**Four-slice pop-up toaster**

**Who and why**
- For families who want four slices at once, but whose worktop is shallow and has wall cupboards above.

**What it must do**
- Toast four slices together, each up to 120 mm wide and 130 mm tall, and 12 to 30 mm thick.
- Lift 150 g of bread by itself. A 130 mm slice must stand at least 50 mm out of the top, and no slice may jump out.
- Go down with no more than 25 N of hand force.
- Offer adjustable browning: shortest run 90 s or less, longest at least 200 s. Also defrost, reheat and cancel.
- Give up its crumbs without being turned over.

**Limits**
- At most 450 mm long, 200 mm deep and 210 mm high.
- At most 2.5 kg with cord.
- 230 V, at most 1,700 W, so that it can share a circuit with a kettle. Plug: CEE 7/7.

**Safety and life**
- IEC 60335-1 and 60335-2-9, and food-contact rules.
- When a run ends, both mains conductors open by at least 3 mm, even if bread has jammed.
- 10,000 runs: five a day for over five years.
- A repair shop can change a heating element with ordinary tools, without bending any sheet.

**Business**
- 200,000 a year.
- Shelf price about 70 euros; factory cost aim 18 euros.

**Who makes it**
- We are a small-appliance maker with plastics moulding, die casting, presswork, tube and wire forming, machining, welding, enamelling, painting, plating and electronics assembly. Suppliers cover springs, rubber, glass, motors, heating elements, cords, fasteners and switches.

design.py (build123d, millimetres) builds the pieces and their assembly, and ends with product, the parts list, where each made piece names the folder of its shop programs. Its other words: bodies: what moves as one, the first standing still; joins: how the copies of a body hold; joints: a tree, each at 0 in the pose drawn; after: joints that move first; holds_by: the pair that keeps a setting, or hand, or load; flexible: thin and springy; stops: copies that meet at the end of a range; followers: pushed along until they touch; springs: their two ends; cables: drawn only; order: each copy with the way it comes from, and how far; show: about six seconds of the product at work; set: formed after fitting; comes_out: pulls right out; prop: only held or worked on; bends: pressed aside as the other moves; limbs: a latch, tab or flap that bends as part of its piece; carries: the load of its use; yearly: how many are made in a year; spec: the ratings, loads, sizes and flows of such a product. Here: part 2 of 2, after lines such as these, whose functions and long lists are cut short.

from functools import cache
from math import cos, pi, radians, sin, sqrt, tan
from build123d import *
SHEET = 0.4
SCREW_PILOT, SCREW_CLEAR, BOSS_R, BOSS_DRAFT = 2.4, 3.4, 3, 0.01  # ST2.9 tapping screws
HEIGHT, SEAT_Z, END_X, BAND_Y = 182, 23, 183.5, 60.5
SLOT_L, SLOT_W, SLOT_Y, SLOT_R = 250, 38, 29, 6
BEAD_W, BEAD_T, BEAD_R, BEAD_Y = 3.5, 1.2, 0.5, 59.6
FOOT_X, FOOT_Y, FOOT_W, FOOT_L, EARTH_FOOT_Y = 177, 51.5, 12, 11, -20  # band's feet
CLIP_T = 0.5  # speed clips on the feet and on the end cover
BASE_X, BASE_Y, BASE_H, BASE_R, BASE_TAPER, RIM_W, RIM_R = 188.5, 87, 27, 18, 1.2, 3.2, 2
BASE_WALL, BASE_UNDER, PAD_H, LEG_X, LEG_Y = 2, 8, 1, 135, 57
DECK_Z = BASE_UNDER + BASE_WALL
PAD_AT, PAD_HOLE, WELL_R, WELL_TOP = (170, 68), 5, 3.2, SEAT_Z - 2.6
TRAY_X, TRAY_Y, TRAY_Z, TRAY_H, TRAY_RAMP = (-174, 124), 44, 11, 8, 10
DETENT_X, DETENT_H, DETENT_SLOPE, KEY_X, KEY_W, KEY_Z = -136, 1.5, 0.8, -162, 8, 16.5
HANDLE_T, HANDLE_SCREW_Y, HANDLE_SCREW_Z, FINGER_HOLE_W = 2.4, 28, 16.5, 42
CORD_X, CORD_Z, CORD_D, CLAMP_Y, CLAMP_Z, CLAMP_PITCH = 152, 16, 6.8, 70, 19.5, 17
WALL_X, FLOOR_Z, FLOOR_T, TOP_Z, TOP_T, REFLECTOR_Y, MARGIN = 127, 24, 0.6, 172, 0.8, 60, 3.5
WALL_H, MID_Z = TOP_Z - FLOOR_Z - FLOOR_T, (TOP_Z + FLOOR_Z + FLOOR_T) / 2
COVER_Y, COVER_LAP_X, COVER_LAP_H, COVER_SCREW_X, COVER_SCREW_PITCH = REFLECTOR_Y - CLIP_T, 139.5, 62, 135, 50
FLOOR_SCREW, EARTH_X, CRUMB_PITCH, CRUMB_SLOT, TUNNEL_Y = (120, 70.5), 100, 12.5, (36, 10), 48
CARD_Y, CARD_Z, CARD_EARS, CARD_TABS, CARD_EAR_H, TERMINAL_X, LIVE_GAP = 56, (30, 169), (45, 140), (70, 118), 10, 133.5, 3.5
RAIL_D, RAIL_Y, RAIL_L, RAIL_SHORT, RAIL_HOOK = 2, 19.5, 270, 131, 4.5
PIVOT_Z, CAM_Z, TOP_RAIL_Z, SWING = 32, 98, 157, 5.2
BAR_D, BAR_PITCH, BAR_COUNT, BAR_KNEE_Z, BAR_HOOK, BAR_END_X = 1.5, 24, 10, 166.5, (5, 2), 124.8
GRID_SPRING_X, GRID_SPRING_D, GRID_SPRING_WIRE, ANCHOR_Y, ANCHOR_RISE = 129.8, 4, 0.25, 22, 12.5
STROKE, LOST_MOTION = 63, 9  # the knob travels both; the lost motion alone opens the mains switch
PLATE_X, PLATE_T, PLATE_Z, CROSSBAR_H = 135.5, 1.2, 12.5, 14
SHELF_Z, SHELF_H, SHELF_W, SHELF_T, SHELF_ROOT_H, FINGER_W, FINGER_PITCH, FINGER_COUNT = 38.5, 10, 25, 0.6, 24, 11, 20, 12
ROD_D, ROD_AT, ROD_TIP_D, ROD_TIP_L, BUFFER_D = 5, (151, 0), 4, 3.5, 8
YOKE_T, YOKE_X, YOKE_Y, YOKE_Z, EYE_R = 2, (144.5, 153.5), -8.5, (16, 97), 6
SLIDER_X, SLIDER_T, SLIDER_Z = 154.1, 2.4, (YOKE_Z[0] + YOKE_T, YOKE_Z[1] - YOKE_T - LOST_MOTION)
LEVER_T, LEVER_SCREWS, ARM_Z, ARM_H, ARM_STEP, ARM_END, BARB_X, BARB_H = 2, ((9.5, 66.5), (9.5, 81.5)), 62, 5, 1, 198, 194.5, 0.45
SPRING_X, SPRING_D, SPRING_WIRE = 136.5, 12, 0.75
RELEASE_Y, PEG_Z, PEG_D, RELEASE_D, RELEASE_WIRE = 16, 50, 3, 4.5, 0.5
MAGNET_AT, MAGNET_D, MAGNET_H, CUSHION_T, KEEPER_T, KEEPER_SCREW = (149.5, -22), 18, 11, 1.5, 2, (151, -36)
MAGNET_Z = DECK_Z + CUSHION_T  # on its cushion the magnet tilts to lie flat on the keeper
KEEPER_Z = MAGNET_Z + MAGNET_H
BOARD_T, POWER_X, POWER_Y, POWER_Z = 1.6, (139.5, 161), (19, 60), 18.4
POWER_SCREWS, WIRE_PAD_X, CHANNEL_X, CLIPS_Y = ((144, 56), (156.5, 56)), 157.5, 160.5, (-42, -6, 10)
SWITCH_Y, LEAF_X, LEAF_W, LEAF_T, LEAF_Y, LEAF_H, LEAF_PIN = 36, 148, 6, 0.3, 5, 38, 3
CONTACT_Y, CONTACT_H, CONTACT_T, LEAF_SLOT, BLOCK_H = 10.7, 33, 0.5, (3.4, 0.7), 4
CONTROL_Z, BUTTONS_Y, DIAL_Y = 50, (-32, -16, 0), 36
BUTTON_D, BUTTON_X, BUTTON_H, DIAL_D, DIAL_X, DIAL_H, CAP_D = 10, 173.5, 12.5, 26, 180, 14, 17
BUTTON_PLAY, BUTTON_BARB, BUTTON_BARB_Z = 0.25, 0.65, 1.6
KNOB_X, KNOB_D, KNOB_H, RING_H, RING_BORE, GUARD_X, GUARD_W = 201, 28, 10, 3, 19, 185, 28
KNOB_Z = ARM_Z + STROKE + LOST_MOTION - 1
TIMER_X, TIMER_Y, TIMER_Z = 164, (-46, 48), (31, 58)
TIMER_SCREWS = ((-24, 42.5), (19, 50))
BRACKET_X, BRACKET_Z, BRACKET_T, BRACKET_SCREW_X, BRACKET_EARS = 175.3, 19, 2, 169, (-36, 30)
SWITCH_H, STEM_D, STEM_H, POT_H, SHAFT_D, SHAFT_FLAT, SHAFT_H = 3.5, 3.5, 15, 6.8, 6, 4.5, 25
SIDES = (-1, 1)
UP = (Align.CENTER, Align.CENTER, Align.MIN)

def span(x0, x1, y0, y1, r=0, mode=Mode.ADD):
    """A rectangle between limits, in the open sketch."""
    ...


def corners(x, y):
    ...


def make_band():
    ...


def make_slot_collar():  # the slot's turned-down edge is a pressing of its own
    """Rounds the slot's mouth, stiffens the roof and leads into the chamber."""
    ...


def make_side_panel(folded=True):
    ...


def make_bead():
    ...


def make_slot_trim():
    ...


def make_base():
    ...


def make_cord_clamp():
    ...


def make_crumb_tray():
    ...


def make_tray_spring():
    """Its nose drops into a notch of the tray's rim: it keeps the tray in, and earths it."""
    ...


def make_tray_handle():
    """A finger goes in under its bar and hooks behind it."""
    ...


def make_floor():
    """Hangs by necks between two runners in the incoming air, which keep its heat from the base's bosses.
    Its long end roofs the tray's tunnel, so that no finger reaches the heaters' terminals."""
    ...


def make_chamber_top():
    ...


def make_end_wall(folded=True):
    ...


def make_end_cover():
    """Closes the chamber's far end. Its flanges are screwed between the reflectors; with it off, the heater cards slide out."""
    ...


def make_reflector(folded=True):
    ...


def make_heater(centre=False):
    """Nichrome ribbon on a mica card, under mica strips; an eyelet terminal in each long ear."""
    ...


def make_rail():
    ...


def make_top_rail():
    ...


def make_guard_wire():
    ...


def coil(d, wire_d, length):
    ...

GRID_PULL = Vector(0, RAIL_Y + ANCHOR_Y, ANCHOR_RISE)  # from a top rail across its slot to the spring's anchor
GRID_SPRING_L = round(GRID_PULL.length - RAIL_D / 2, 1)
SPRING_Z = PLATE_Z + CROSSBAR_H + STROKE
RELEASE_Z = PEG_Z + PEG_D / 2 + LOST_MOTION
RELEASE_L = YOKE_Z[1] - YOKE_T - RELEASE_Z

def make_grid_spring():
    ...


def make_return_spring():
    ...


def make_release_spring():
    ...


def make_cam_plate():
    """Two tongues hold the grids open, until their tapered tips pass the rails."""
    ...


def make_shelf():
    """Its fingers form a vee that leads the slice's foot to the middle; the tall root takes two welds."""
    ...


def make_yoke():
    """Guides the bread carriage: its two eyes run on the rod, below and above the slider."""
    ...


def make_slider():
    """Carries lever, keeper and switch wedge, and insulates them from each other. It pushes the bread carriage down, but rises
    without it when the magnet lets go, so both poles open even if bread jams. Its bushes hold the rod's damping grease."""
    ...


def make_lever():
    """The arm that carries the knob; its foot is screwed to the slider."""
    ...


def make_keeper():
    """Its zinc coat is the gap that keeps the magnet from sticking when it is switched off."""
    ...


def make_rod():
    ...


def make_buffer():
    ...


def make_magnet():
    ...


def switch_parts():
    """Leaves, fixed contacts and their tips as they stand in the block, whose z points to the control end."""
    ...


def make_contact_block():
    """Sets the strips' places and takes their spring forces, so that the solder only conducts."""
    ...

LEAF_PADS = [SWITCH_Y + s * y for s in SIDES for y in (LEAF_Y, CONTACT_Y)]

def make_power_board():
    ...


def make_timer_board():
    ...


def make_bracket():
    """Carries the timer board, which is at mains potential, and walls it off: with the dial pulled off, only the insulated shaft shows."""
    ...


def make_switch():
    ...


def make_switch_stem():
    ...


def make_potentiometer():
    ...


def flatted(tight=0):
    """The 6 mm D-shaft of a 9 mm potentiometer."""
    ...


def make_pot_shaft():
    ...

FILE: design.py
def button_body():
    """The button's outside, with two barbs that snap behind the bracket's wall."""
    r = BUTTON_D / 2
    with BuildPart() as body:
        with BuildSketch(Plane.XZ):
            Polygon((0, 0), (r - 0.2, 0), (r, BUTTON_BARB_Z), (r - 0.15, BUTTON_H), (0, BUTTON_H), align=None)
        revolve()
        fillet(body.edges().sort_by(Axis.Z)[-1], 1.2)
        with BuildSketch(Plane.XZ):
            Polygon((0.4 - r, 0), (r - 0.4, 0), (r + BUTTON_BARB, BUTTON_BARB_Z), (-r - BUTTON_BARB, BUTTON_BARB_Z), align=None)
        extrude(amount=1.2, both=True)
    return body.part

def make_button():
    hub, stem = 4, TIMER_X + BOARD_T + STEM_H - BUTTON_X
    with BuildPart() as button:
        add(button_body())
        Cone(BUTTON_D / 2 - 1.1, BUTTON_D / 2 - 1.25, BUTTON_H - 1.5, align=UP, mode=Mode.SUBTRACT)
        with BuildSketch():  # slits that let the barbs spring
            with GridLocations(0, 4, 1, 2):
                Rectangle(BUTTON_D, 1.2)
        extrude(amount=8, taper=0.6, mode=Mode.SUBTRACT)
        with Locations((0, 0, hub)):  # hub for the 3.5 stem of a 6 x 6 tactile switch
            Cone(2.7, 2.8, BUTTON_H - 1.5 - hub, align=UP)
        Cylinder(STEM_D / 2 - 0.05, stem, align=UP, mode=Mode.SUBTRACT)
        Cone(1.25, 1.15, BUTTON_H - 1.5, align=UP, mode=Mode.SUBTRACT)
        with BuildSketch(Plane.XY.offset(hub)):  # slit, so that the hub springs
            Rectangle(0.8, 6.2)
        extrude(amount=5, taper=1, mode=Mode.SUBTRACT)
    return button.part


def make_dial():
    r, collar = DIAL_D / 2, 6
    with BuildPart() as dial:
        with BuildSketch(Plane.XZ):
            Polygon((0, 0), (r, 0), (r - 0.1, collar), (r - 1, collar + 0.5), (r - 1.2, DIAL_H - 0.6), (r - 1.8, DIAL_H),
                    (CAP_D / 2 + 0.6, DIAL_H), (CAP_D / 2 + 0.05, DIAL_H - 1), (0, DIAL_H - 1), align=None)
        revolve()
        with PolarLocations(r - 2, 6, start_angle=90):  # grip ribs
            with Locations((0, 0, collar - 1)):
                Cone(1.85, 1.6, DIAL_H - collar - 1, align=UP)
        with Locations((0, r - 2, collar)):  # pointer
            Cone(1.75, 1.55, DIAL_H - collar + 0.3, align=UP)
        Cone(r - 2.2, r - 3.2, DIAL_H - 2.8, align=UP, mode=Mode.SUBTRACT)
        with Locations((0, 0, 1)):  # hub
            Cone(4.5, 4.65, DIAL_H - 3.8, align=UP)
            Cone(SHAFT_D / 2 + 0.3, SHAFT_D / 2, 3, align=UP, mode=Mode.SUBTRACT)
        extrude(flatted(0.05), TIMER_X + BOARD_T + SHAFT_H - DIAL_X, mode=Mode.SUBTRACT)
        with BuildSketch(Plane.XY.offset(1)):  # slit, so that the hub springs
            Rectangle(10, 1)
        extrude(amount=7, taper=1, mode=Mode.SUBTRACT)
    return dial.part


def make_dial_cap():
    with BuildPart() as cap:
        with BuildSketch(Plane.XZ):
            with BuildLine():
                Polyline((0, 2), (0, 0), (CAP_D / 2, 0), (CAP_D / 2, 1))
                TangentArc((0, 2), (CAP_D / 2, 1), tangent=(1, 0))
            make_face()
        revolve()
        split(bisect_by=Plane.XZ.offset(CAP_D / 2 - 0.4), keep=Keep.BOTTOM)  # a flat for the gate
    return cap.part


def arm_socket(beyond=0):
    """Its mouth is deeper than the arm's barb; its floor, the tongue, rises to catch it."""
    x, z = GUARD_X - KNOB_X, ARM_Z + STROKE + LOST_MOTION - KNOB_Z
    barb, end = BARB_X - KNOB_X, ARM_END - KNOB_X
    with BuildPart() as socket:
        with BuildSketch(Plane.XZ):
            Polygon((x - beyond, z), (x + 1.8, z), (barb - 1, z + ARM_STEP), (end, z + ARM_STEP), (end, z + ARM_H), (x - beyond, z + ARM_H), align=None)
        extrude(amount=LEVER_T / 2 - 0.02, both=True)
    return socket.part


def make_knob():
    r, shoulder, guard = KNOB_D / 2, KNOB_H - RING_H, GUARD_X - KNOB_X
    with BuildPart() as knob:
        Cone(r, r - 0.15, shoulder, align=UP)
        with Locations((0, 0, shoulder)):
            Cylinder(RING_BORE / 2 - 0.05, RING_H - 1.3, align=UP)
        Cone(r - 1.8, r - 1.95, shoulder - 1.6, align=UP, mode=Mode.SUBTRACT)
        Cone(RING_BORE / 2 - 1.6, RING_BORE / 2 - 1.9, KNOB_H - 3.1, align=UP, mode=Mode.SUBTRACT)
        with BuildSketch():  # guard that hides the slot
            span(guard, guard + 1.8, -GUARD_W / 2, GUARD_W / 2)
        extrude(amount=KNOB_H, taper=0.6)
        fillet(knob.edges().group_by(Axis.Z)[-1].filter_by(Axis.X), 2.5)
        with BuildSketch():  # neck
            span(guard + 1, -r + 1.6, -4, 4)
        extrude(amount=shoulder - 0.2, taper=1)
        with BuildSketch(Plane.XY.offset(KNOB_H - 3.1)):  # rib round the arm
            span(-RING_BORE / 2, ARM_END - KNOB_X + 1.5, -2.6, 2.6)
        extrude(amount=3.1 - KNOB_H, taper=1)
        with BuildSketch(Plane.XY.offset(shoulder - 1)):
            span(-r + 1, -RING_BORE / 2 + 1, -2.5, 2.5)
        extrude(amount=1 - shoulder, taper=1)
        add(arm_socket(1), mode=Mode.SUBTRACT)
        with BuildSketch():  # frees a tongue that snaps behind the arm's barb
            span(guard + 1.8, ARM_END - KNOB_X, -2.8, 2.8)
            span(guard, BARB_X - KNOB_X - 0.1, 0.02 - LEVER_T / 2, LEVER_T / 2 - 0.02, mode=Mode.SUBTRACT)
        extrude(amount=1.4 + ARM_STEP, mode=Mode.SUBTRACT)
    return knob.part


def make_knob_ring():
    r, bore = KNOB_D / 2 - 0.15, RING_BORE / 2
    with BuildPart() as ring:
        with BuildSketch(Plane.XZ):
            Polygon((bore, 0), (r, 0), (r - 0.05, RING_H - 0.5), (r - 0.55, RING_H), (bore + 1, RING_H), (bore, RING_H - 1.3), align=None)
        revolve()
    return ring.part


# Standard parts

def make_screw(length, d=2.9):
    with BuildPart() as screw:
        Cylinder(2.75, 2.4, align=UP)
        chamfer(screw.edges().sort_by(Axis.Z)[-1], 0.9)
        with Locations((0, 0, -length)):
            Cylinder(d / 2, length, align=UP)
    return screw.part


def make_nut():
    with BuildPart() as nut:
        with BuildSketch():
            RegularPolygon(2.75, 6, major_radius=False)
            Circle(1.5, mode=Mode.SUBTRACT)
        extrude(amount=2.4)
    return nut.part


def make_speed_clip():
    """A U-clip for an ST2.9 screw, pushed over the edge of a sheet."""
    edge = END_X - FOOT_L - FOOT_X
    with BuildPart() as clip:
        with BuildSketch(Plane.XZ):
            span(edge - 0.1 - CLIP_T, 4, -CLIP_T, SHEET + CLIP_T, 0.2)
            span(edge - 0.1, 5, 0, SHEET, mode=Mode.SUBTRACT)
        extrude(amount=4, both=True)
        with Locations((0, 0, SHEET + CLIP_T)):
            Cone(3, 2, 0.8, align=UP)
        Cylinder(SCREW_PILOT / 2, 5, mode=Mode.SUBTRACT)
        Cylinder(SCREW_CLEAR / 2, CLIP_T, align=(Align.CENTER, Align.CENTER, Align.MAX), mode=Mode.SUBTRACT)
    return clip.part


def make_ring_terminal():
    with BuildPart() as terminal:
        with BuildSketch():
            Circle(3)
            span(0, 7, -1.5, 1.5)
            Circle(1.6, mode=Mode.SUBTRACT)
        extrude(amount=0.8)
        with Locations((9, 0, 1.5)):
            Cylinder(1.5, 6, rotation=(0, 90, 0))
    return terminal.part


def make_pad():
    with BuildPart() as pad:
        Cone(4.2, 5, PAD_H, align=(Align.CENTER, Align.CENTER, Align.MAX))
        Cylinder(PAD_HOLE / 2, BASE_WALL, align=UP)
        with Locations((0, 0, BASE_WALL)):  # barb
            Cone(PAD_HOLE / 2 + 0.6, PAD_HOLE / 2 - 0.6, 2.5, align=UP)
    return pad.part


def make_plug():
    """CEE 7/7: pins of 4.8 at 19 mm."""
    with BuildPart() as plug:
        with BuildSketch(Plane.XZ):
            Polygon((0, 0), (18.25, 0), (18.25, 20), (12, 30), (6, 48), (0, 48), align=None)
        revolve()
        with GridLocations(19, 0, 2, 1):
            Cylinder(2.4, 19, align=(Align.CENTER, Align.CENTER, Align.MAX))
    return plug.part


TOAST_W, TOAST_H, TOAST_T, TOAST_X = 124, 130, 14, (0, 38)


def make_toast():
    with BuildPart() as toast:
        with BuildSketch(Plane.XZ) as outline:
            span(-TOAST_W / 2, TOAST_W / 2, 0, TOAST_H)
            fillet(outline.vertices().group_by(Axis.Y)[-1], 20)
        extrude(amount=TOAST_T / 2, both=True)
    return toast.part


def facing(x, y=0, z=0):
    """A piece's z points to the control end, and its y up."""
    return Pos(x, y, z) * Plane.YZ.location


TURN, FLIP = Rot(Z=180), Rot(X=180)
LIFTED, RELEASED = Pos(Z=STROKE), Pos(Z=STROKE + LOST_MOTION)
GRIDS = [(i * SLOT_Y + j * RAIL_Y, j) for i in SIDES for j in SIDES]  # each grid's rails, and the side of its heater
GRID_PULLS = [Vector(0, -s * GRID_PULL.Y, GRID_PULL.Z * (-1 if s * y > 0 else 1)).normalized() for y, s in GRIDS]  # outer grids down, inner ones up
GRID_HOOKS = [Vector(GRID_SPRING_X, y, TOP_RAIL_Z) + way * RAIL_D / 2 for (y, _), way in zip(GRIDS, GRID_PULLS)]
CAM_RAIL_X = RAIL_L / 2 - RAIL_SHORT
TIMER_FACE, POWER_FACE = TIMER_X + BOARD_T, POWER_Z + BOARD_T
SWITCH = facing(LEAF_X, SWITCH_Y, POWER_FACE)
TOAST_Z = SHELF_Z + TOAST_T / 2 + SHELF_T / sqrt(2)
EARTH_STUDS = [Pos(EARTH_X, FLOOR_SCREW[1], FLOOR_Z + FLOOR_T), Pos(FOOT_X, EARTH_FOOT_Y, SEAT_Z + SHEET) * Rot(Z=90)]
COVER_CLIPS = [Plane((-COVER_SCREW_X, s * COVER_Y, MID_Z + k * COVER_SCREW_PITCH / 2), (1, 0, 0), (0, -s, 0)).location for s in SIDES for k in SIDES]
PLUG_AT = (20, 160, 18.25)

if __name__ == "__main__":
    panel, bead, reflector, heater, clip = make_side_panel(), make_bead(), make_reflector(), make_heater(), make_speed_clip()
    rail, top_rail, guard, shelf = make_rail(), make_top_rail(), make_guard_wire(), make_shelf()

    screw, machine_screw, collar = make_screw(9.5), make_screw(6, 3), make_slot_collar()
    leaves, fixed_contacts, leaf_tips, fixed_tips = switch_parts()
    assembly = Compound(children=[
        Location() * make_base(),  # Base-1
        Location() * make_band(),  # Band-1
        *[Pos(Y=s * SLOT_Y) * collar for s in SIDES],  # Slot collar
        *[turn * panel for turn in (TURN, Location())],  # Side panel
        *[Pos(Y=s * BEAD_Y) * bead for s in SIDES],  # Bead
        Location() * make_slot_trim(),  # Slot trim-1
        *[Pos(*p, PAD_H) * make_pad() for p in corners(*PAD_AT)],  # Pad
        Pos(Z=TRAY_Z) * make_crumb_tray(),  # Crumb tray-1
        Pos(DETENT_X, TRAY_Y, FLOOR_Z) * make_tray_spring(),  # Tray spring-1
        facing(-BASE_X, 0, HANDLE_SCREW_Z) * make_tray_handle(),  # Tray handle-1
        Pos(Z=FLOOR_Z) * make_floor(),  # Chamber floor-1
        Pos(Z=TOP_Z) * make_chamber_top(),  # Chamber top-1
        facing(WALL_X, 0, MID_Z) * make_end_wall(),  # End wall-1
        TURN * facing(WALL_X, 0, MID_Z) * make_end_cover(),  # End cover-1
        *[Pos(0, y, MID_Z) * Rot(X=90) * reflector for y in (-REFLECTOR_Y, REFLECTOR_Y + SHEET)],  # Reflector
        *[turn * Pos(Y=CARD_Y) * Rot(X=90) * heater for turn in (TURN, Location())],  # Outer heater
        Rot(X=90) * make_heater(centre=True),  # Centre heater-1
        *[Pos(x, y, z) * rail for y, _ in GRIDS for x, z in ((-CAM_RAIL_X, PIVOT_Z), (CAM_RAIL_X, CAM_Z))],  # Rail
        *[Pos(0, y, TOP_RAIL_Z) * Rot(X=90) * top_rail for y, _ in GRIDS],  # Top rail
        *[Pos(Y=y - s * (RAIL_D + BAR_D) / 2) * Rot(Z=90 - 90 * s) * guard for y, s in GRIDS],  # Guard wire
        *[Plane(hook, z_dir=way).location * make_grid_spring() for hook, way in zip(GRID_HOOKS, GRID_PULLS)],  # Grid spring
        LIFTED * facing(PLATE_X) * make_cam_plate(),  # Cam plate-1
        *[LIFTED * Pos(0, s * SLOT_Y, SHELF_Z) * shelf for s in SIDES],  # Shelf
        LIFTED * make_yoke(),  # Yoke-1
        RELEASED * facing(SLIDER_X) * make_slider(),  # Slider-1
        RELEASED * make_lever(),  # Lever-1
        RELEASED * Pos(Z=KEEPER_Z) * make_keeper(),  # Keeper-1
        Pos(*ROD_AT, DECK_Z) * make_rod(),  # Guide rod-1
        LIFTED * Pos(*ROD_AT, YOKE_Z[1]) * make_buffer(),  # Buffer-1
        Pos(SPRING_X, 0, SPRING_Z) * make_return_spring(),  # Return spring-1
        LIFTED * Pos(ROD_AT[0], RELEASE_Y, RELEASE_Z) * make_release_spring(),  # Release spring-1
        Pos(KNOB_X, 0, KNOB_Z) * make_knob(),  # Lever knob-1
        Pos(KNOB_X, 0, KNOB_Z + KNOB_H - RING_H) * make_knob_ring(),  # Knob ring-1
        Pos(*MAGNET_AT, MAGNET_Z) * make_magnet(),  # Electromagnet-1
        Pos(*MAGNET_AT, DECK_Z) * coil(10, 3.4, CUSHION_T),  # Magnet cushion-1
        Pos(Z=POWER_Z) * make_power_board(),  # Power board-1
        SWITCH * make_contact_block(),  # Contact block-1
        *[SWITCH * leaf for leaf in leaves],  # Contact leaf
        *[SWITCH * contact for contact in fixed_contacts],  # Fixed contact
        *[SWITCH * tip for tip in leaf_tips],  # Leaf tip
        *[SWITCH * tip for tip in fixed_tips],  # Fixed tip
        facing(BRACKET_X) * make_bracket(),  # Board bracket-1
        facing(TIMER_X) * make_timer_board(),  # Timer board-1
        *[facing(TIMER_FACE, y, CONTROL_Z) * make_switch() for y in BUTTONS_Y],  # Tactile switch
        *[facing(TIMER_FACE, y, CONTROL_Z) * make_switch_stem() for y in BUTTONS_Y],  # Switch stem
        *[facing(BUTTON_X, y, CONTROL_Z) * make_button() for y in BUTTONS_Y],  # Button
        facing(TIMER_FACE, DIAL_Y, CONTROL_Z) * make_potentiometer(),  # Potentiometer-1
        facing(TIMER_FACE, DIAL_Y, CONTROL_Z) * make_pot_shaft(),  # Potentiometer shaft-1
        facing(DIAL_X, DIAL_Y, CONTROL_Z) * make_dial(),  # Dial-1
        facing(DIAL_X + DIAL_H - 1, DIAL_Y, CONTROL_Z) * make_dial_cap(),  # Dial cap-1
        Pos(CORD_X, CLAMP_Y, CLAMP_Z) * make_cord_clamp(),  # Cord clamp-1
        Pos(*PLUG_AT) * Rot(Y=90) * make_plug(),  # Mains plug-1
        *[Pos(x * FOOT_X, y, SEAT_Z) * Rot(Z=90 - 90 * x) * clip for x, y in corners(1, FOOT_Y)],  # Speed clip
        *[place * clip for place in COVER_CLIPS],  # Cover clip
        *[place * Pos(Z=-CLIP_T - SHEET) * FLIP * screw for place in COVER_CLIPS],  # Cover screw
        *[Pos(*p, WELL_TOP) * FLIP * screw for p in corners(FOOT_X, FOOT_Y)],  # Shell screw
        *[Pos(*p, POWER_FACE) * screw for p in POWER_SCREWS],  # Power board screw
        *[Pos(*p, FLOOR_Z + FLOOR_T) * screw for p in corners(*FLOOR_SCREW)],  # Chamber screw
        *[Pos(BRACKET_SCREW_X, y, BRACKET_Z + BRACKET_T) * screw for y in BRACKET_EARS],  # Bracket screw
        *[facing(TIMER_X, *p) * FLIP * screw for p in TIMER_SCREWS],  # Timer board screw
        *[Pos(CORD_X + s * CLAMP_PITCH / 2, CLAMP_Y, CLAMP_Z + 2.8) * screw for s in SIDES],  # Clamp screw
        *[RELEASED * facing(SLIDER_X + SLIDER_T + LEVER_T, *p) * screw for p in LEVER_SCREWS],  # Lever screw
        RELEASED * Pos(*KEEPER_SCREW, KEEPER_Z) * FLIP * screw,  # Keeper screw-1
        *[facing(TRAY_X[0] + SHEET, s * HANDLE_SCREW_Y, HANDLE_SCREW_Z) * screw for s in SIDES],  # Handle screw
        Pos(*MAGNET_AT, BASE_UNDER) * FLIP * make_screw(8, 3),  # Magnet screw-1
        *[stud * Pos(Z=-t) * FLIP * machine_screw for stud, t in zip(EARTH_STUDS, (FLOOR_T, SHEET))],  # Earth screw
        *[stud * make_ring_terminal() for stud in EARTH_STUDS],  # Earth terminal
        *[stud * Pos(Z=0.8) * coil(6, 1.4, 0.4) for stud in EARTH_STUDS],  # Lock washer
        *[stud * Pos(Z=1.2) * make_nut() for stud in EARTH_STUDS],  # Earth nut
        *[LIFTED * Pos(x, s * SLOT_Y, TOAST_Z) * make_toast() for x, s in zip(TOAST_X, SIDES)],  # Toast
    ])


def copies(name, count, first=1):
    return [f"{name}-{k}" for k in range(first, first + count)]


def made(name, material, finish):
    return {name: {"folder": name.lower().replace(" ", "_"), "material": material, "finish": finish}}


def put(names, way, travel):
    return {"put": names.split(", ") if isinstance(names, str) else names, "from": way, "travel": travel}


def cable(d, colour, *points):
    """Through (point, direction) pairs, all on the frame."""
    return {"d": d, "finish": f"{colour} rubber", "through": [["frame", list(p), list(w)] for p, w in points]}


X, Y, Z, NX, NY, NZ = [1, 0, 0], [0, 1, 0], [0, 0, 1], [-1, 0, 0], [0, -1, 0], [0, 0, -1]
GRID_RAILS = [[*copies("Rail", 2, 2 * k + 1), f"Top rail-{k + 1}"] for k in range(4)]
CORD_END, (LOW, HIGH) = (CORD_X, CLAMP_Y - 5, CORD_Z), CARD_EARS
MAINS_PADS = [(WIRE_PAD_X, y, z) for y, z in zip(LEAF_PADS, (POWER_Z, POWER_Z, POWER_FACE, POWER_Z))]  # neutral out, neutral in, live out, live in
TIMER_PADS = [(TIMER_Y[0] + 2.8, TIMER_Z[0] + z) for z in (4, 8.2, 17, 21.2)]  # coil, coil, common, tap
POLES = ("neutral", "live")
STRIPS, TIPS = copies("Contact leaf", 2) + copies("Fixed contact", 2), copies("Leaf tip", 2) + copies("Fixed tip", 2)
BRIGHT, COATED = "stainless steel 430", "galvanised steel DX51D"  # what faces the heaters or the bread is bare stainless

product = {
    "name": "Long-slot toaster",
    "yearly": 200000,
    "pieces": {
        **made("Base", "PP V0", "#232323 plastic"),
        **made("Band", BRIGHT, "stainless steel"),
        **made("Slot collar", BRIGHT, "stainless steel"),
        "Side panel": {"folder": "side_panel", "material": "steel DC01", "finish": "#b3140e paint", "set": True},
        **made("Bead", "stainless steel 304", "chrome"),
        **made("Slot trim", "stainless steel 304", "chrome"),
        **made("Crumb tray", "aluminium 5052-H32", "aluminium"),
        **made("Tray handle", "PP V0", "#232323 plastic"),
        "Tray spring": {"folder": "tray_spring", "material": "stainless spring steel 301", "finish": "stainless steel", "flexible": True},
        **made("Chamber floor", BRIGHT, "stainless steel"),
        **made("Chamber top", BRIGHT, "stainless steel"),
        "End wall": {"folder": "end_wall", "material": BRIGHT, "finish": "stainless steel", "set": True},
        **made("End cover", BRIGHT, "stainless steel"),
        "Reflector": {"folder": "reflector", "material": BRIGHT, "finish": "stainless steel", "set": True},
        **made("Rail", "stainless steel 304", "stainless steel"),
        **made("Top rail", "stainless steel 304", "stainless steel"),
        **made("Guard wire", "stainless steel 304", "stainless steel"),
        **made("Grid spring", "stainless steel 304", "stainless steel"),
        **made("Cam plate", BRIGHT, "stainless steel"),
        **made("Shelf", BRIGHT, "stainless steel"),
        **made("Yoke", COATED, "zinc steel"),
        **made("Lever", COATED, "zinc steel"),
        **made("Keeper", COATED, "zinc steel"),
        **made("Slider", "PBT-GF30 V0", "black plastic"),
        **made("Guide rod", "cold-heading steel C10C", "nickel"),  # rod and cam edges are greased: food-grade silicone damping grease, 200 C
        **made("Buffer", "silicone", "grey rubber"),
        **made("Return spring", "spring steel", "steel"),
        **made("Release spring", "spring steel", "steel"),
        **made("Lever knob", "ABS", "#232323 plastic"),
        **made("Knob ring", "ABS", "#b3140e plastic"),
        **made("Power board", "FR4", "green plastic"),
        "Contact leaf": {"folder": "contact_leaf", "material": "phosphor bronze", "finish": "tin", "flexible": True},
        "Fixed contact": {"folder": "fixed_contact", "material": "phosphor bronze", "finish": "tin", "flexible": True},
        **made("Contact block", "PBT-GF30 V0", "black plastic"),
        **{name: {"bought": f"contact rivet AgNi10 on copper, head 4 x 1, for {t} mm strip", "material": "copper", "finish": "silver", "grams": 0.15}
           for name, t in (("Leaf tip", LEAF_T), ("Fixed tip", CONTACT_T))},
        **made("Board bracket", "PBT-GF30 V0", "black plastic"),
        **made("Timer board", "FR4", "green plastic"),
        **made("Button", "ABS", "chrome"),
        **made("Dial", "ABS", "chrome"),
        **made("Dial cap", "ABS", "#b3140e plastic"),
        **made("Cord clamp", "PA6-GF30 V0", "black plastic"),
        "Outer heater": {"bought": "toaster heating element for 230 V, three in series: outer mica card, 9.7 ohm 410 W, with 11 V tap", "material": "mica", "finish": "#1e1c1b paint", "grams": 48},
        "Centre heater": {"bought": "toaster heating element for 230 V, three in series: two-sided mica card, 16 ohm 680 W", "material": "mica", "finish": "#1e1c1b paint", "grams": 52},
        "Electromagnet": {"bought": "holding electromagnet 18 x 11, 12 V 1.4 W, 45 N, coil insulated for mains (1250 V)", "material": "steel", "finish": "nickel", "grams": 17,
                          "threads": [{"male": False, "d": 3, "pitch": 0.5, "from": [0, 0, 0], "to": [0, 0, 6]}]},
        "Magnet cushion": {"bought": "silicone washer 3.2 x 10 x 1.5", "material": "silicone", "finish": "grey rubber", "grams": 0.1},
        "Magnet screw": {"bought": "nylon pan head screw M3 x 8", "material": "PA6", "finish": "white plastic", "grams": 0.1,  # insulates: its head can be touched
                         "threads": [{"male": True, "d": 3, "pitch": 0.5, "from": [0, 0, 0], "to": [0, 0, -8]}]},
        **{name: {"bought": "tactile switch 6 x 6 x 15", "finish": "black plastic", "grams": 0.2} for name in ("Tactile switch", "Switch stem")},
        **{name: {"bought": "potentiometer 9 mm 10k, insulated 6 mm D-shaft 25 long", "finish": "black plastic", "grams": 1} for name in ("Potentiometer", "Potentiometer shaft")},
        "Mains plug": {"bought": "mains plug CEE 7/7 16 A 250 V on cord 3 x 0.75", "material": "PVC", "finish": "black plastic", "grams": 45},
        "Earth terminal": {"bought": "ring terminal M3, crimped", "material": "copper", "finish": "tin", "grams": 0.5},
        "Lock washer": {"bought": "serrated lock washer DIN 6798 A 3.2", "material": "steel", "finish": "zinc steel"},
        "Speed clip": {"bought": "U-clip speed fastener for an ST2.9 screw", "material": "spring steel", "finish": "zinc steel", "grams": 0.6},
        "Cover clip": {"bought": "stainless U-clip speed fastener for an ST2.9 screw", "material": "stainless spring steel 301", "finish": "stainless steel", "grams": 0.6},
        "Cover screw": {"bought": "TAPPING 2.9x9.5", "material": "stainless steel 304", "finish": "stainless steel"},
        "Earth nut": {"bought": "ISO4032 M3"},
        "Pad": {"bought": "push-in rubber foot 10 x 1 for a 5 mm hole", "material": "rubber", "finish": "black rubber"},
        **{f"{name} screw": {"bought": "TAPPING 2.9x9.5"} for name in ("Shell", "Chamber", "Bracket", "Power board", "Timer board", "Clamp", "Lever", "Keeper", "Handle")},
        "Earth screw": {"bought": "ISO7045 M3x6"},
        "Toast": {"bought": "slice of toast", "material": "bread", "finish": "#d9923a paint", "grams": 35, "prop": True},
    },
    "bodies": {
        "frame": ["Base-1"],
        "carriage": ["Yoke-1", "Cam plate-1", *copies("Shelf", 2), *copies("Toast", 2)],
        "slider": ["Slider-1", "Lever-1", "Keeper-1", "Lever knob-1", "Knob ring-1", *copies("Lever screw", 2), "Keeper screw-1"],
        **{f"grid {k + 1}": [f"Guard wire-{k + 1}", *GRID_RAILS[k]] for k in range(4)},
        **{f"button {k}": [f"Switch stem-{k}", f"Button-{k}"] for k in (1, 2, 3)},
        "dial": ["Potentiometer shaft-1", "Dial-1", "Dial cap-1"],
        "tray": ["Crumb tray-1", "Tray handle-1", *copies("Handle screw", 2)],
    },
    "joins": [
        # laser spots from inside the band, which leave no mark on its face
        *[[name, "Band-1", "weld"] for name in (*copies("Bead", 2), *copies("Slot collar", 2), "Slot trim-1")],
        *[[name, "Band-1", "stake"] for name in copies("Side panel", 2)],
        *[[name, sheet, "stake"] for name in ("End wall-1", *copies("Reflector", 2)) for sheet in ("Chamber floor-1", "Chamber top-1")],
        *[[name, f"Guard wire-{k + 1}", "weld"] for k in range(4) for name in GRID_RAILS[k]],
        *[[name, "Cam plate-1", "weld"] for name in (*copies("Shelf", 2), "Yoke-1")],
        ["Tray spring-1", "Chamber floor-1", "weld"],
        ["Lever knob-1", "Lever-1", "snap"], ["Knob ring-1", "Lever knob-1", "glue"],
        ["Buffer-1", "Guide rod-1", "press"], ["Dial-1", "Potentiometer shaft-1", "press"], ["Dial cap-1", "Dial-1", "glue"],
        *[join for k in (1, 2, 3) for join in ([f"Button-{k}", f"Switch stem-{k}", "press"], [f"Button-{k}", "Board bracket-1", "snap"])],
        *[[name, "Timer board-1", "solder"] for name in (*copies("Tactile switch", 3), "Potentiometer-1")],
        *[join for name in STRIPS for join in ([name, "Power board-1", "solder"], ["Contact block-1", name, "overmould"])],
        *[[tip, name, "stake"] for tip, name in zip(TIPS, STRIPS)],  # each tip's shank is riveted over its strip
        *[[name, "Band-1", "clamp"] for name in copies("Speed clip", 4)],
        *[[name, "End cover-1", "clamp"] for name in copies("Cover clip", 4)],
        *[[name, "Base-1", "snap"] for name in copies("Pad", 4)],
        *[[f"Toast-{k}", f"Shelf-{k}", "rests"] for k in (1, 2)],
    ],
    "joints": [
        {"name": "carriage", "type": "slide", "on": "frame", "moves": "carriage", "at": [*ROD_AT, CAM_Z], "axis": NZ, "range": [0, STROKE], "after": {"lever": LOST_MOTION}},
        {"name": "lever", "type": "slide", "on": "carriage", "moves": "slider", "at": [*ROD_AT, CAM_Z], "axis": NZ, "range": [0, LOST_MOTION]},
        *[{"name": f"grid {k + 1}", "type": "hinge", "on": "frame", "moves": f"grid {k + 1}", "at": [0, y, PIVOT_Z], "axis": [s, 0, 0], "range": [0, SWING]}
          for k, (y, s) in enumerate(GRIDS)],
        *[{"name": name, "type": "slide", "on": "frame", "moves": f"button {k + 1}", "at": [TIMER_FACE, BUTTONS_Y[k], CONTROL_Z], "axis": NX, "range": [0, 0.25]}
          for k, name in enumerate(("defrost", "reheat", "cancel"))],
        {"name": "browning", "type": "hinge", "on": "frame", "moves": "dial", "at": [DIAL_X, DIAL_Y, CONTROL_Z], "axis": NX, "range": [-140, 140],
         "holds_by": ["Potentiometer-1", "Potentiometer shaft-1"]},
        {"name": "tray", "type": "slide", "on": "frame", "moves": "tray", "at": [0, 0, TRAY_Z], "axis": NX, "range": [0, 315], "comes_out": True},
    ],
    "stops": [
        {"joint": "carriage", "at": 0, "between": ["Yoke-1", "Buffer-1"]},
        {"joint": "carriage", "at": STROKE, "between": ["Keeper-1", "Electromagnet-1"]},
        *[{"joint": "lever", "at": at, "between": ["Slider-1", "Yoke-1"]} for at in (0, LOST_MOTION)],
        {"joint": "tray", "at": 0, "between": ["Crumb tray-1", "Base-1"]},
        *[{"joint": f"grid {k}", "at": SWING, "between": [f"Top rail-{k}", "End wall-1"]} for k in (1, 2, 3, 4)],
    ],
    "limbs": [{"name": f"{pole} {kind}", "of": f"{piece}-{k + 1}", "with": [f"{tip}-{k + 1}"], "box": [[-LEAF_W, -1, BLOCK_H + 0.5], [LEAF_W, 4, LEAF_H + 4]],
               "at": [LEAF_X, SWITCH_Y + SIDES[k] * y, POWER_FACE + BLOCK_H + 0.5], "axis": [-SIDES[k], 0, 0], "range": [0, most]}
              for kind, piece, tip, y, most in (("leaf", "Contact leaf", "Leaf tip", LEAF_Y, 10.5), ("contact", "Fixed contact", "Fixed tip", CONTACT_Y, 4))
              for k, pole in enumerate(POLES)],
    "followers": [
        *[{"joint": f"grid {k}", "between": [f"Rail-{2 * k}", "Cam plate-1"], "toward": 1} for k in (1, 2, 3, 4)],  # a slice stops them sooner
        *[{"joint": f"{pole} leaf", "between": [f"{pole} leaf", "Slider-1"], "toward": -1} for pole in POLES],
        *[{"joint": f"{pole} contact", "between": [f"Fixed tip-{k + 1}", f"Leaf tip-{k + 1}"], "toward": -1} for k, pole in enumerate(POLES)],
    ],
    "bends": [["Tray spring-1", "Crumb tray-1"]],

    "springs": [
        {"copy": "Return spring-1", "from": ["carriage", [SPRING_X, 0, SPRING_Z]], "to": ["frame", [SPRING_X, 0, TOP_Z]]},
        {"copy": "Release spring-1", "from": ["slider", [ROD_AT[0], RELEASE_Y, RELEASE_Z + STROKE]], "to": ["carriage", [ROD_AT[0], RELEASE_Y, RELEASE_Z + STROKE + RELEASE_L]]},
        *[{"copy": f"Grid spring-{k + 1}", "from": [f"grid {k + 1}", list(hook)], "to": ["frame", list(hook + way * GRID_SPRING_L)]}
          for k, (hook, way) in enumerate(zip(GRID_HOOKS, GRID_PULLS))],
    ],
    "cables": [
        cable(CORD_D, "black", ((PLUG_AT[0] + 48, *PLUG_AT[1:]), X), ((CORD_X - 25, 145, 6), (1, -1, 0)), ((CORD_X, 95, CORD_Z), NY), (CORD_END, NY)),
        cable(2.2, "brown", (CORD_END, NY), ((CORD_X - 0.5, 54, 13), NY), ((WIRE_PAD_X - 2, 48, 13), (1, -1, 0)), (MAINS_PADS[3], Z)),
        cable(2.2, "blue", (CORD_END, NY), ((CORD_X - 3, 54, 12), NY), ((CORD_X, 36, 12), NY), (MAINS_PADS[1], Z)),
        cable(2.2, "green", (CORD_END, (0, -1, 1)), ((138, 68, 38), NX), ((EARTH_X + 12, FLOOR_SCREW[1], FLOOR_Z + 2), NX)),
        cable(2.2, "green", ((EARTH_X + 12, FLOOR_SCREW[1], FLOOR_Z + 2), (1, 0, 0.5)), ((150, 71, 70), X), ((168, 64, 40), NZ),  # slack in the corner, to lift the shell
              ((FOOT_X - 10, FOOT_Y, 20), NY), ((FOOT_X - 3, 41, 23), (1, -0.3, 0.5)),  # low behind the shell screw's well, away from its tip
              ((FOOT_X + 3, 33, 28), NY), ((FOOT_X, EARTH_FOOT_Y + 12, SEAT_Z + 2), NY)),
        cable(2.2, "white", (MAINS_PADS[2], Z), ((WIRE_PAD_X - 1, 52, 33), (-0.3, 1, 0.6)),  # rises from the top of the board, clear of the slider and the chamber's edges
              ((148, CARD_Y + 6, 60), Z), ((TERMINAL_X + 4, CARD_Y + 12, HIGH - 12), Z), ((TERMINAL_X, CARD_Y + 0.6, HIGH), NY)),
        cable(2.2, "white", ((-TERMINAL_X, CARD_Y - 0.6, LOW), NY), ((-TERMINAL_X - 4, SLOT_Y, LOW), NY), ((-TERMINAL_X, 0.6, LOW), NY)),
        cable(2.2, "white", ((-TERMINAL_X, -0.6, HIGH), NY), ((-TERMINAL_X - 4, -SLOT_Y, HIGH), NY), ((-TERMINAL_X, 0.6 - CARD_Y, HIGH), NY)),
        cable(2.2, "white", ((TERMINAL_X, 0.6 - CARD_Y, LOW), (1, 0, -1)), ((152, -53, 16), (1, 0.3, -0.5)),
              *[((CHANNEL_X, y, DECK_Z + 2), Y) for y in CLIPS_Y], ((CHANNEL_X, 26, DECK_Z + 2), Y), (MAINS_PADS[0], Z)),
        cable(1.4, "black", ((TERMINAL_X, 0.6 - CARD_Y, LOW), X), ((156, -53, LOW), X), ((TIMER_X, *TIMER_PADS[2]), X)),
        cable(1.4, "red", ((TERMINAL_X, 0.6 - CARD_Y, HIGH), X), ((152, -55, 80), NZ), ((TIMER_X, *TIMER_PADS[3]), X)),
        *[cable(1.2, "yellow", ((MAGNET_AT[0], MAGNET_AT[1] - MAGNET_D / 2, MAGNET_Z + 2 + 2 * k), NY), ((156, -47, 17 + 2 * k), (1, -1, 1)),
                ((160, -49, 30 + 2 * k), Z), ((TIMER_X, *TIMER_PADS[k]), X)) for k in (0, 1)],
    ],
    "order": [
        *[{"group": f"grid {k + 1}", "steps": [{"put": [f"Guard wire-{k + 1}"]}, put(GRID_RAILS[k], [0, s, 0], 20)]} for k, (_, s) in enumerate(GRIDS)],
        {"group": "carriage", "steps": [{"put": ["Cam plate-1"]}, put("Yoke-1", X, 30), put(copies("Shelf", 2), NX, 30)]},
        {"group": "slider", "steps": [{"put": ["Slider-1"]}, put("Lever-1", X, 20), put(copies("Lever screw", 2), X, 15), put("Keeper-1", NZ, 10), put("Keeper screw-1", NZ, 15)]},
        {"group": "cover", "steps": [{"put": ["End cover-1"]}, put(copies("Cover clip", 4), NX, 12)]},
        {"group": "chamber", "steps": [
            {"put": ["Chamber floor-1"]}, put("Tray spring-1", NZ, 10), put("End wall-1", Z, 20), put(copies("Reflector", 2), Z, 20),
            put([*copies("Outer heater", 2), "Centre heater-1"], NX, 330), *[put([f"@grid {k}"], NX, 330) for k in (1, 2, 3, 4)],
            put("@cover", NX, 60), put(copies("Cover screw", 2), NY, 15), put(copies("Cover screw", 2, 3), Y, 15),
            put("@carriage", X, 290), put("@slider", X, 30), put("Release spring-1", NX, 4),
            put("Grid spring-1, Grid spring-4", X, 3), put("Grid spring-2, Grid spring-3", Z, 20), put("Return spring-1", Z, 90), put("Buffer-1", Z, 40),
            put("Chamber top-1", Z, 20), put("Guide rod-1", NZ, 160),
            put("Earth screw-1", NZ, 10), put("Earth terminal-1", Z, 10), put("Lock washer-1", Z, 10), put("Earth nut-1", Z, 10)]},
        *[{"group": f"tipped {k}", "steps": [{"put": [name]}, put([tip], Y, 5)]} for k, (name, tip) in enumerate(zip(STRIPS, TIPS))],
        {"group": "contacts", "steps": [{"put": ["Contact block-1"]}, *[put([f"@tipped {k}"], Z, 10) for k in range(4)]]},
        {"group": "mains switch", "steps": [{"put": ["Power board-1"]}, put("@contacts", Z, 10)]},
        {"group": "timer", "steps": [
            {"put": ["Timer board-1"]}, *[put([f"Tactile switch-{k}", f"Switch stem-{k}"], X, 10) for k in (1, 2, 3)],
            put("Potentiometer-1, Potentiometer shaft-1", X, 10)]},
        {"group": "shell", "steps": [
            {"put": ["Band-1"]}, put(copies("Slot collar", 2), NZ, 170), put("Slot trim-1", X, 20), put(copies("Bead", 2), Z, 170), put("Earth screw-2", NZ, 10),
            *[{"put": [name], "path": [[0, 0, 8], [-20, 0, 0], [0, -70, 0]]} for name in ("Earth terminal-2", "Lock washer-2", "Earth nut-2")],
            put(copies("Speed clip", 2), X, 12), put(copies("Speed clip", 2, 3), NX, 12), put("Side panel-1", NY, 30), put("Side panel-2", Y, 30)]},
        {"group": "knob", "steps": [{"put": ["Lever knob-1"]}, put("Knob ring-1", Z, 10)]},
        {"group": "tray", "steps": [{"put": ["Crumb tray-1"]}, put("Tray handle-1", NX, 20), put(copies("Handle screw", 2), X, 15)]},
        {"put": ["Base-1"]}, put("Board bracket-1", Z, 30), put(copies("Bracket screw", 2), Z, 50), put("@timer", NX, 30), put(copies("Timer board screw", 2), NX, 20),
        put("Magnet cushion-1", Z, 30), put("Electromagnet-1", Z, 30), put("Magnet screw-1", NZ, 15),
        put("Mains plug-1", Y, 30), put("Cord clamp-1", Z, 20), put(copies("Clamp screw", 2), Z, 20),
        put("@mains switch", Z, 30), put(copies("Power board screw", 2), Z, 20),
        put("@chamber", Z, 70), put(copies("Chamber screw", 4), Z, 20),
        {"put": ["@shell"], "path": [[0, 0, 7.5], [18, 0, 0], [0, 0, 170]]}, put(copies("Shell screw", 4), NZ, 25),
        put("@knob", X, 20), put(copies("Button", 3), X, 15), put("Dial-1", X, 20), put("Dial cap-1", X, 10),
        put(copies("Pad", 4), NZ, 10), put("@tray", NX, 320), put(copies("Toast", 2), Z, 80),
    ],
    "show": [
        {"move": {"browning": 70}, "seconds": 1}, {"move": {"lever": LOST_MOTION}, "seconds": 0.3}, {"move": {"carriage": STROKE}, "seconds": 1.2}, {"light": True, "seconds": 1.5},
        {"move": {"cancel": 0.25}, "seconds": 0.3}, {"light": False, "move": {"lever": 0, "cancel": 0}, "seconds": 0.2}, {"move": {"carriage": 0}, "seconds": 0.4},
        {"move": {"tray": 120}, "seconds": 0.8}, {"move": {"tray": 0}, "seconds": 0.8},
    ],
    "carries": [{"on": copies("Shelf", 2), "newtons": 1.5}],
    # 600 C is the mean of a card's face; its ribbon glows at about 800
    "spec": {"volts": 230, "watts": 1500, "ambient": 70, "hot": {name: 600 for name in (*copies("Outer heater", 2), "Centre heater-1")},
             "loads": [{"on": "Button-3", "newtons": 30, "way": NX}],
             "work": [{"drive": "carriage", "by": "hand", "out": "carriage", "travel": STROKE}]},
}
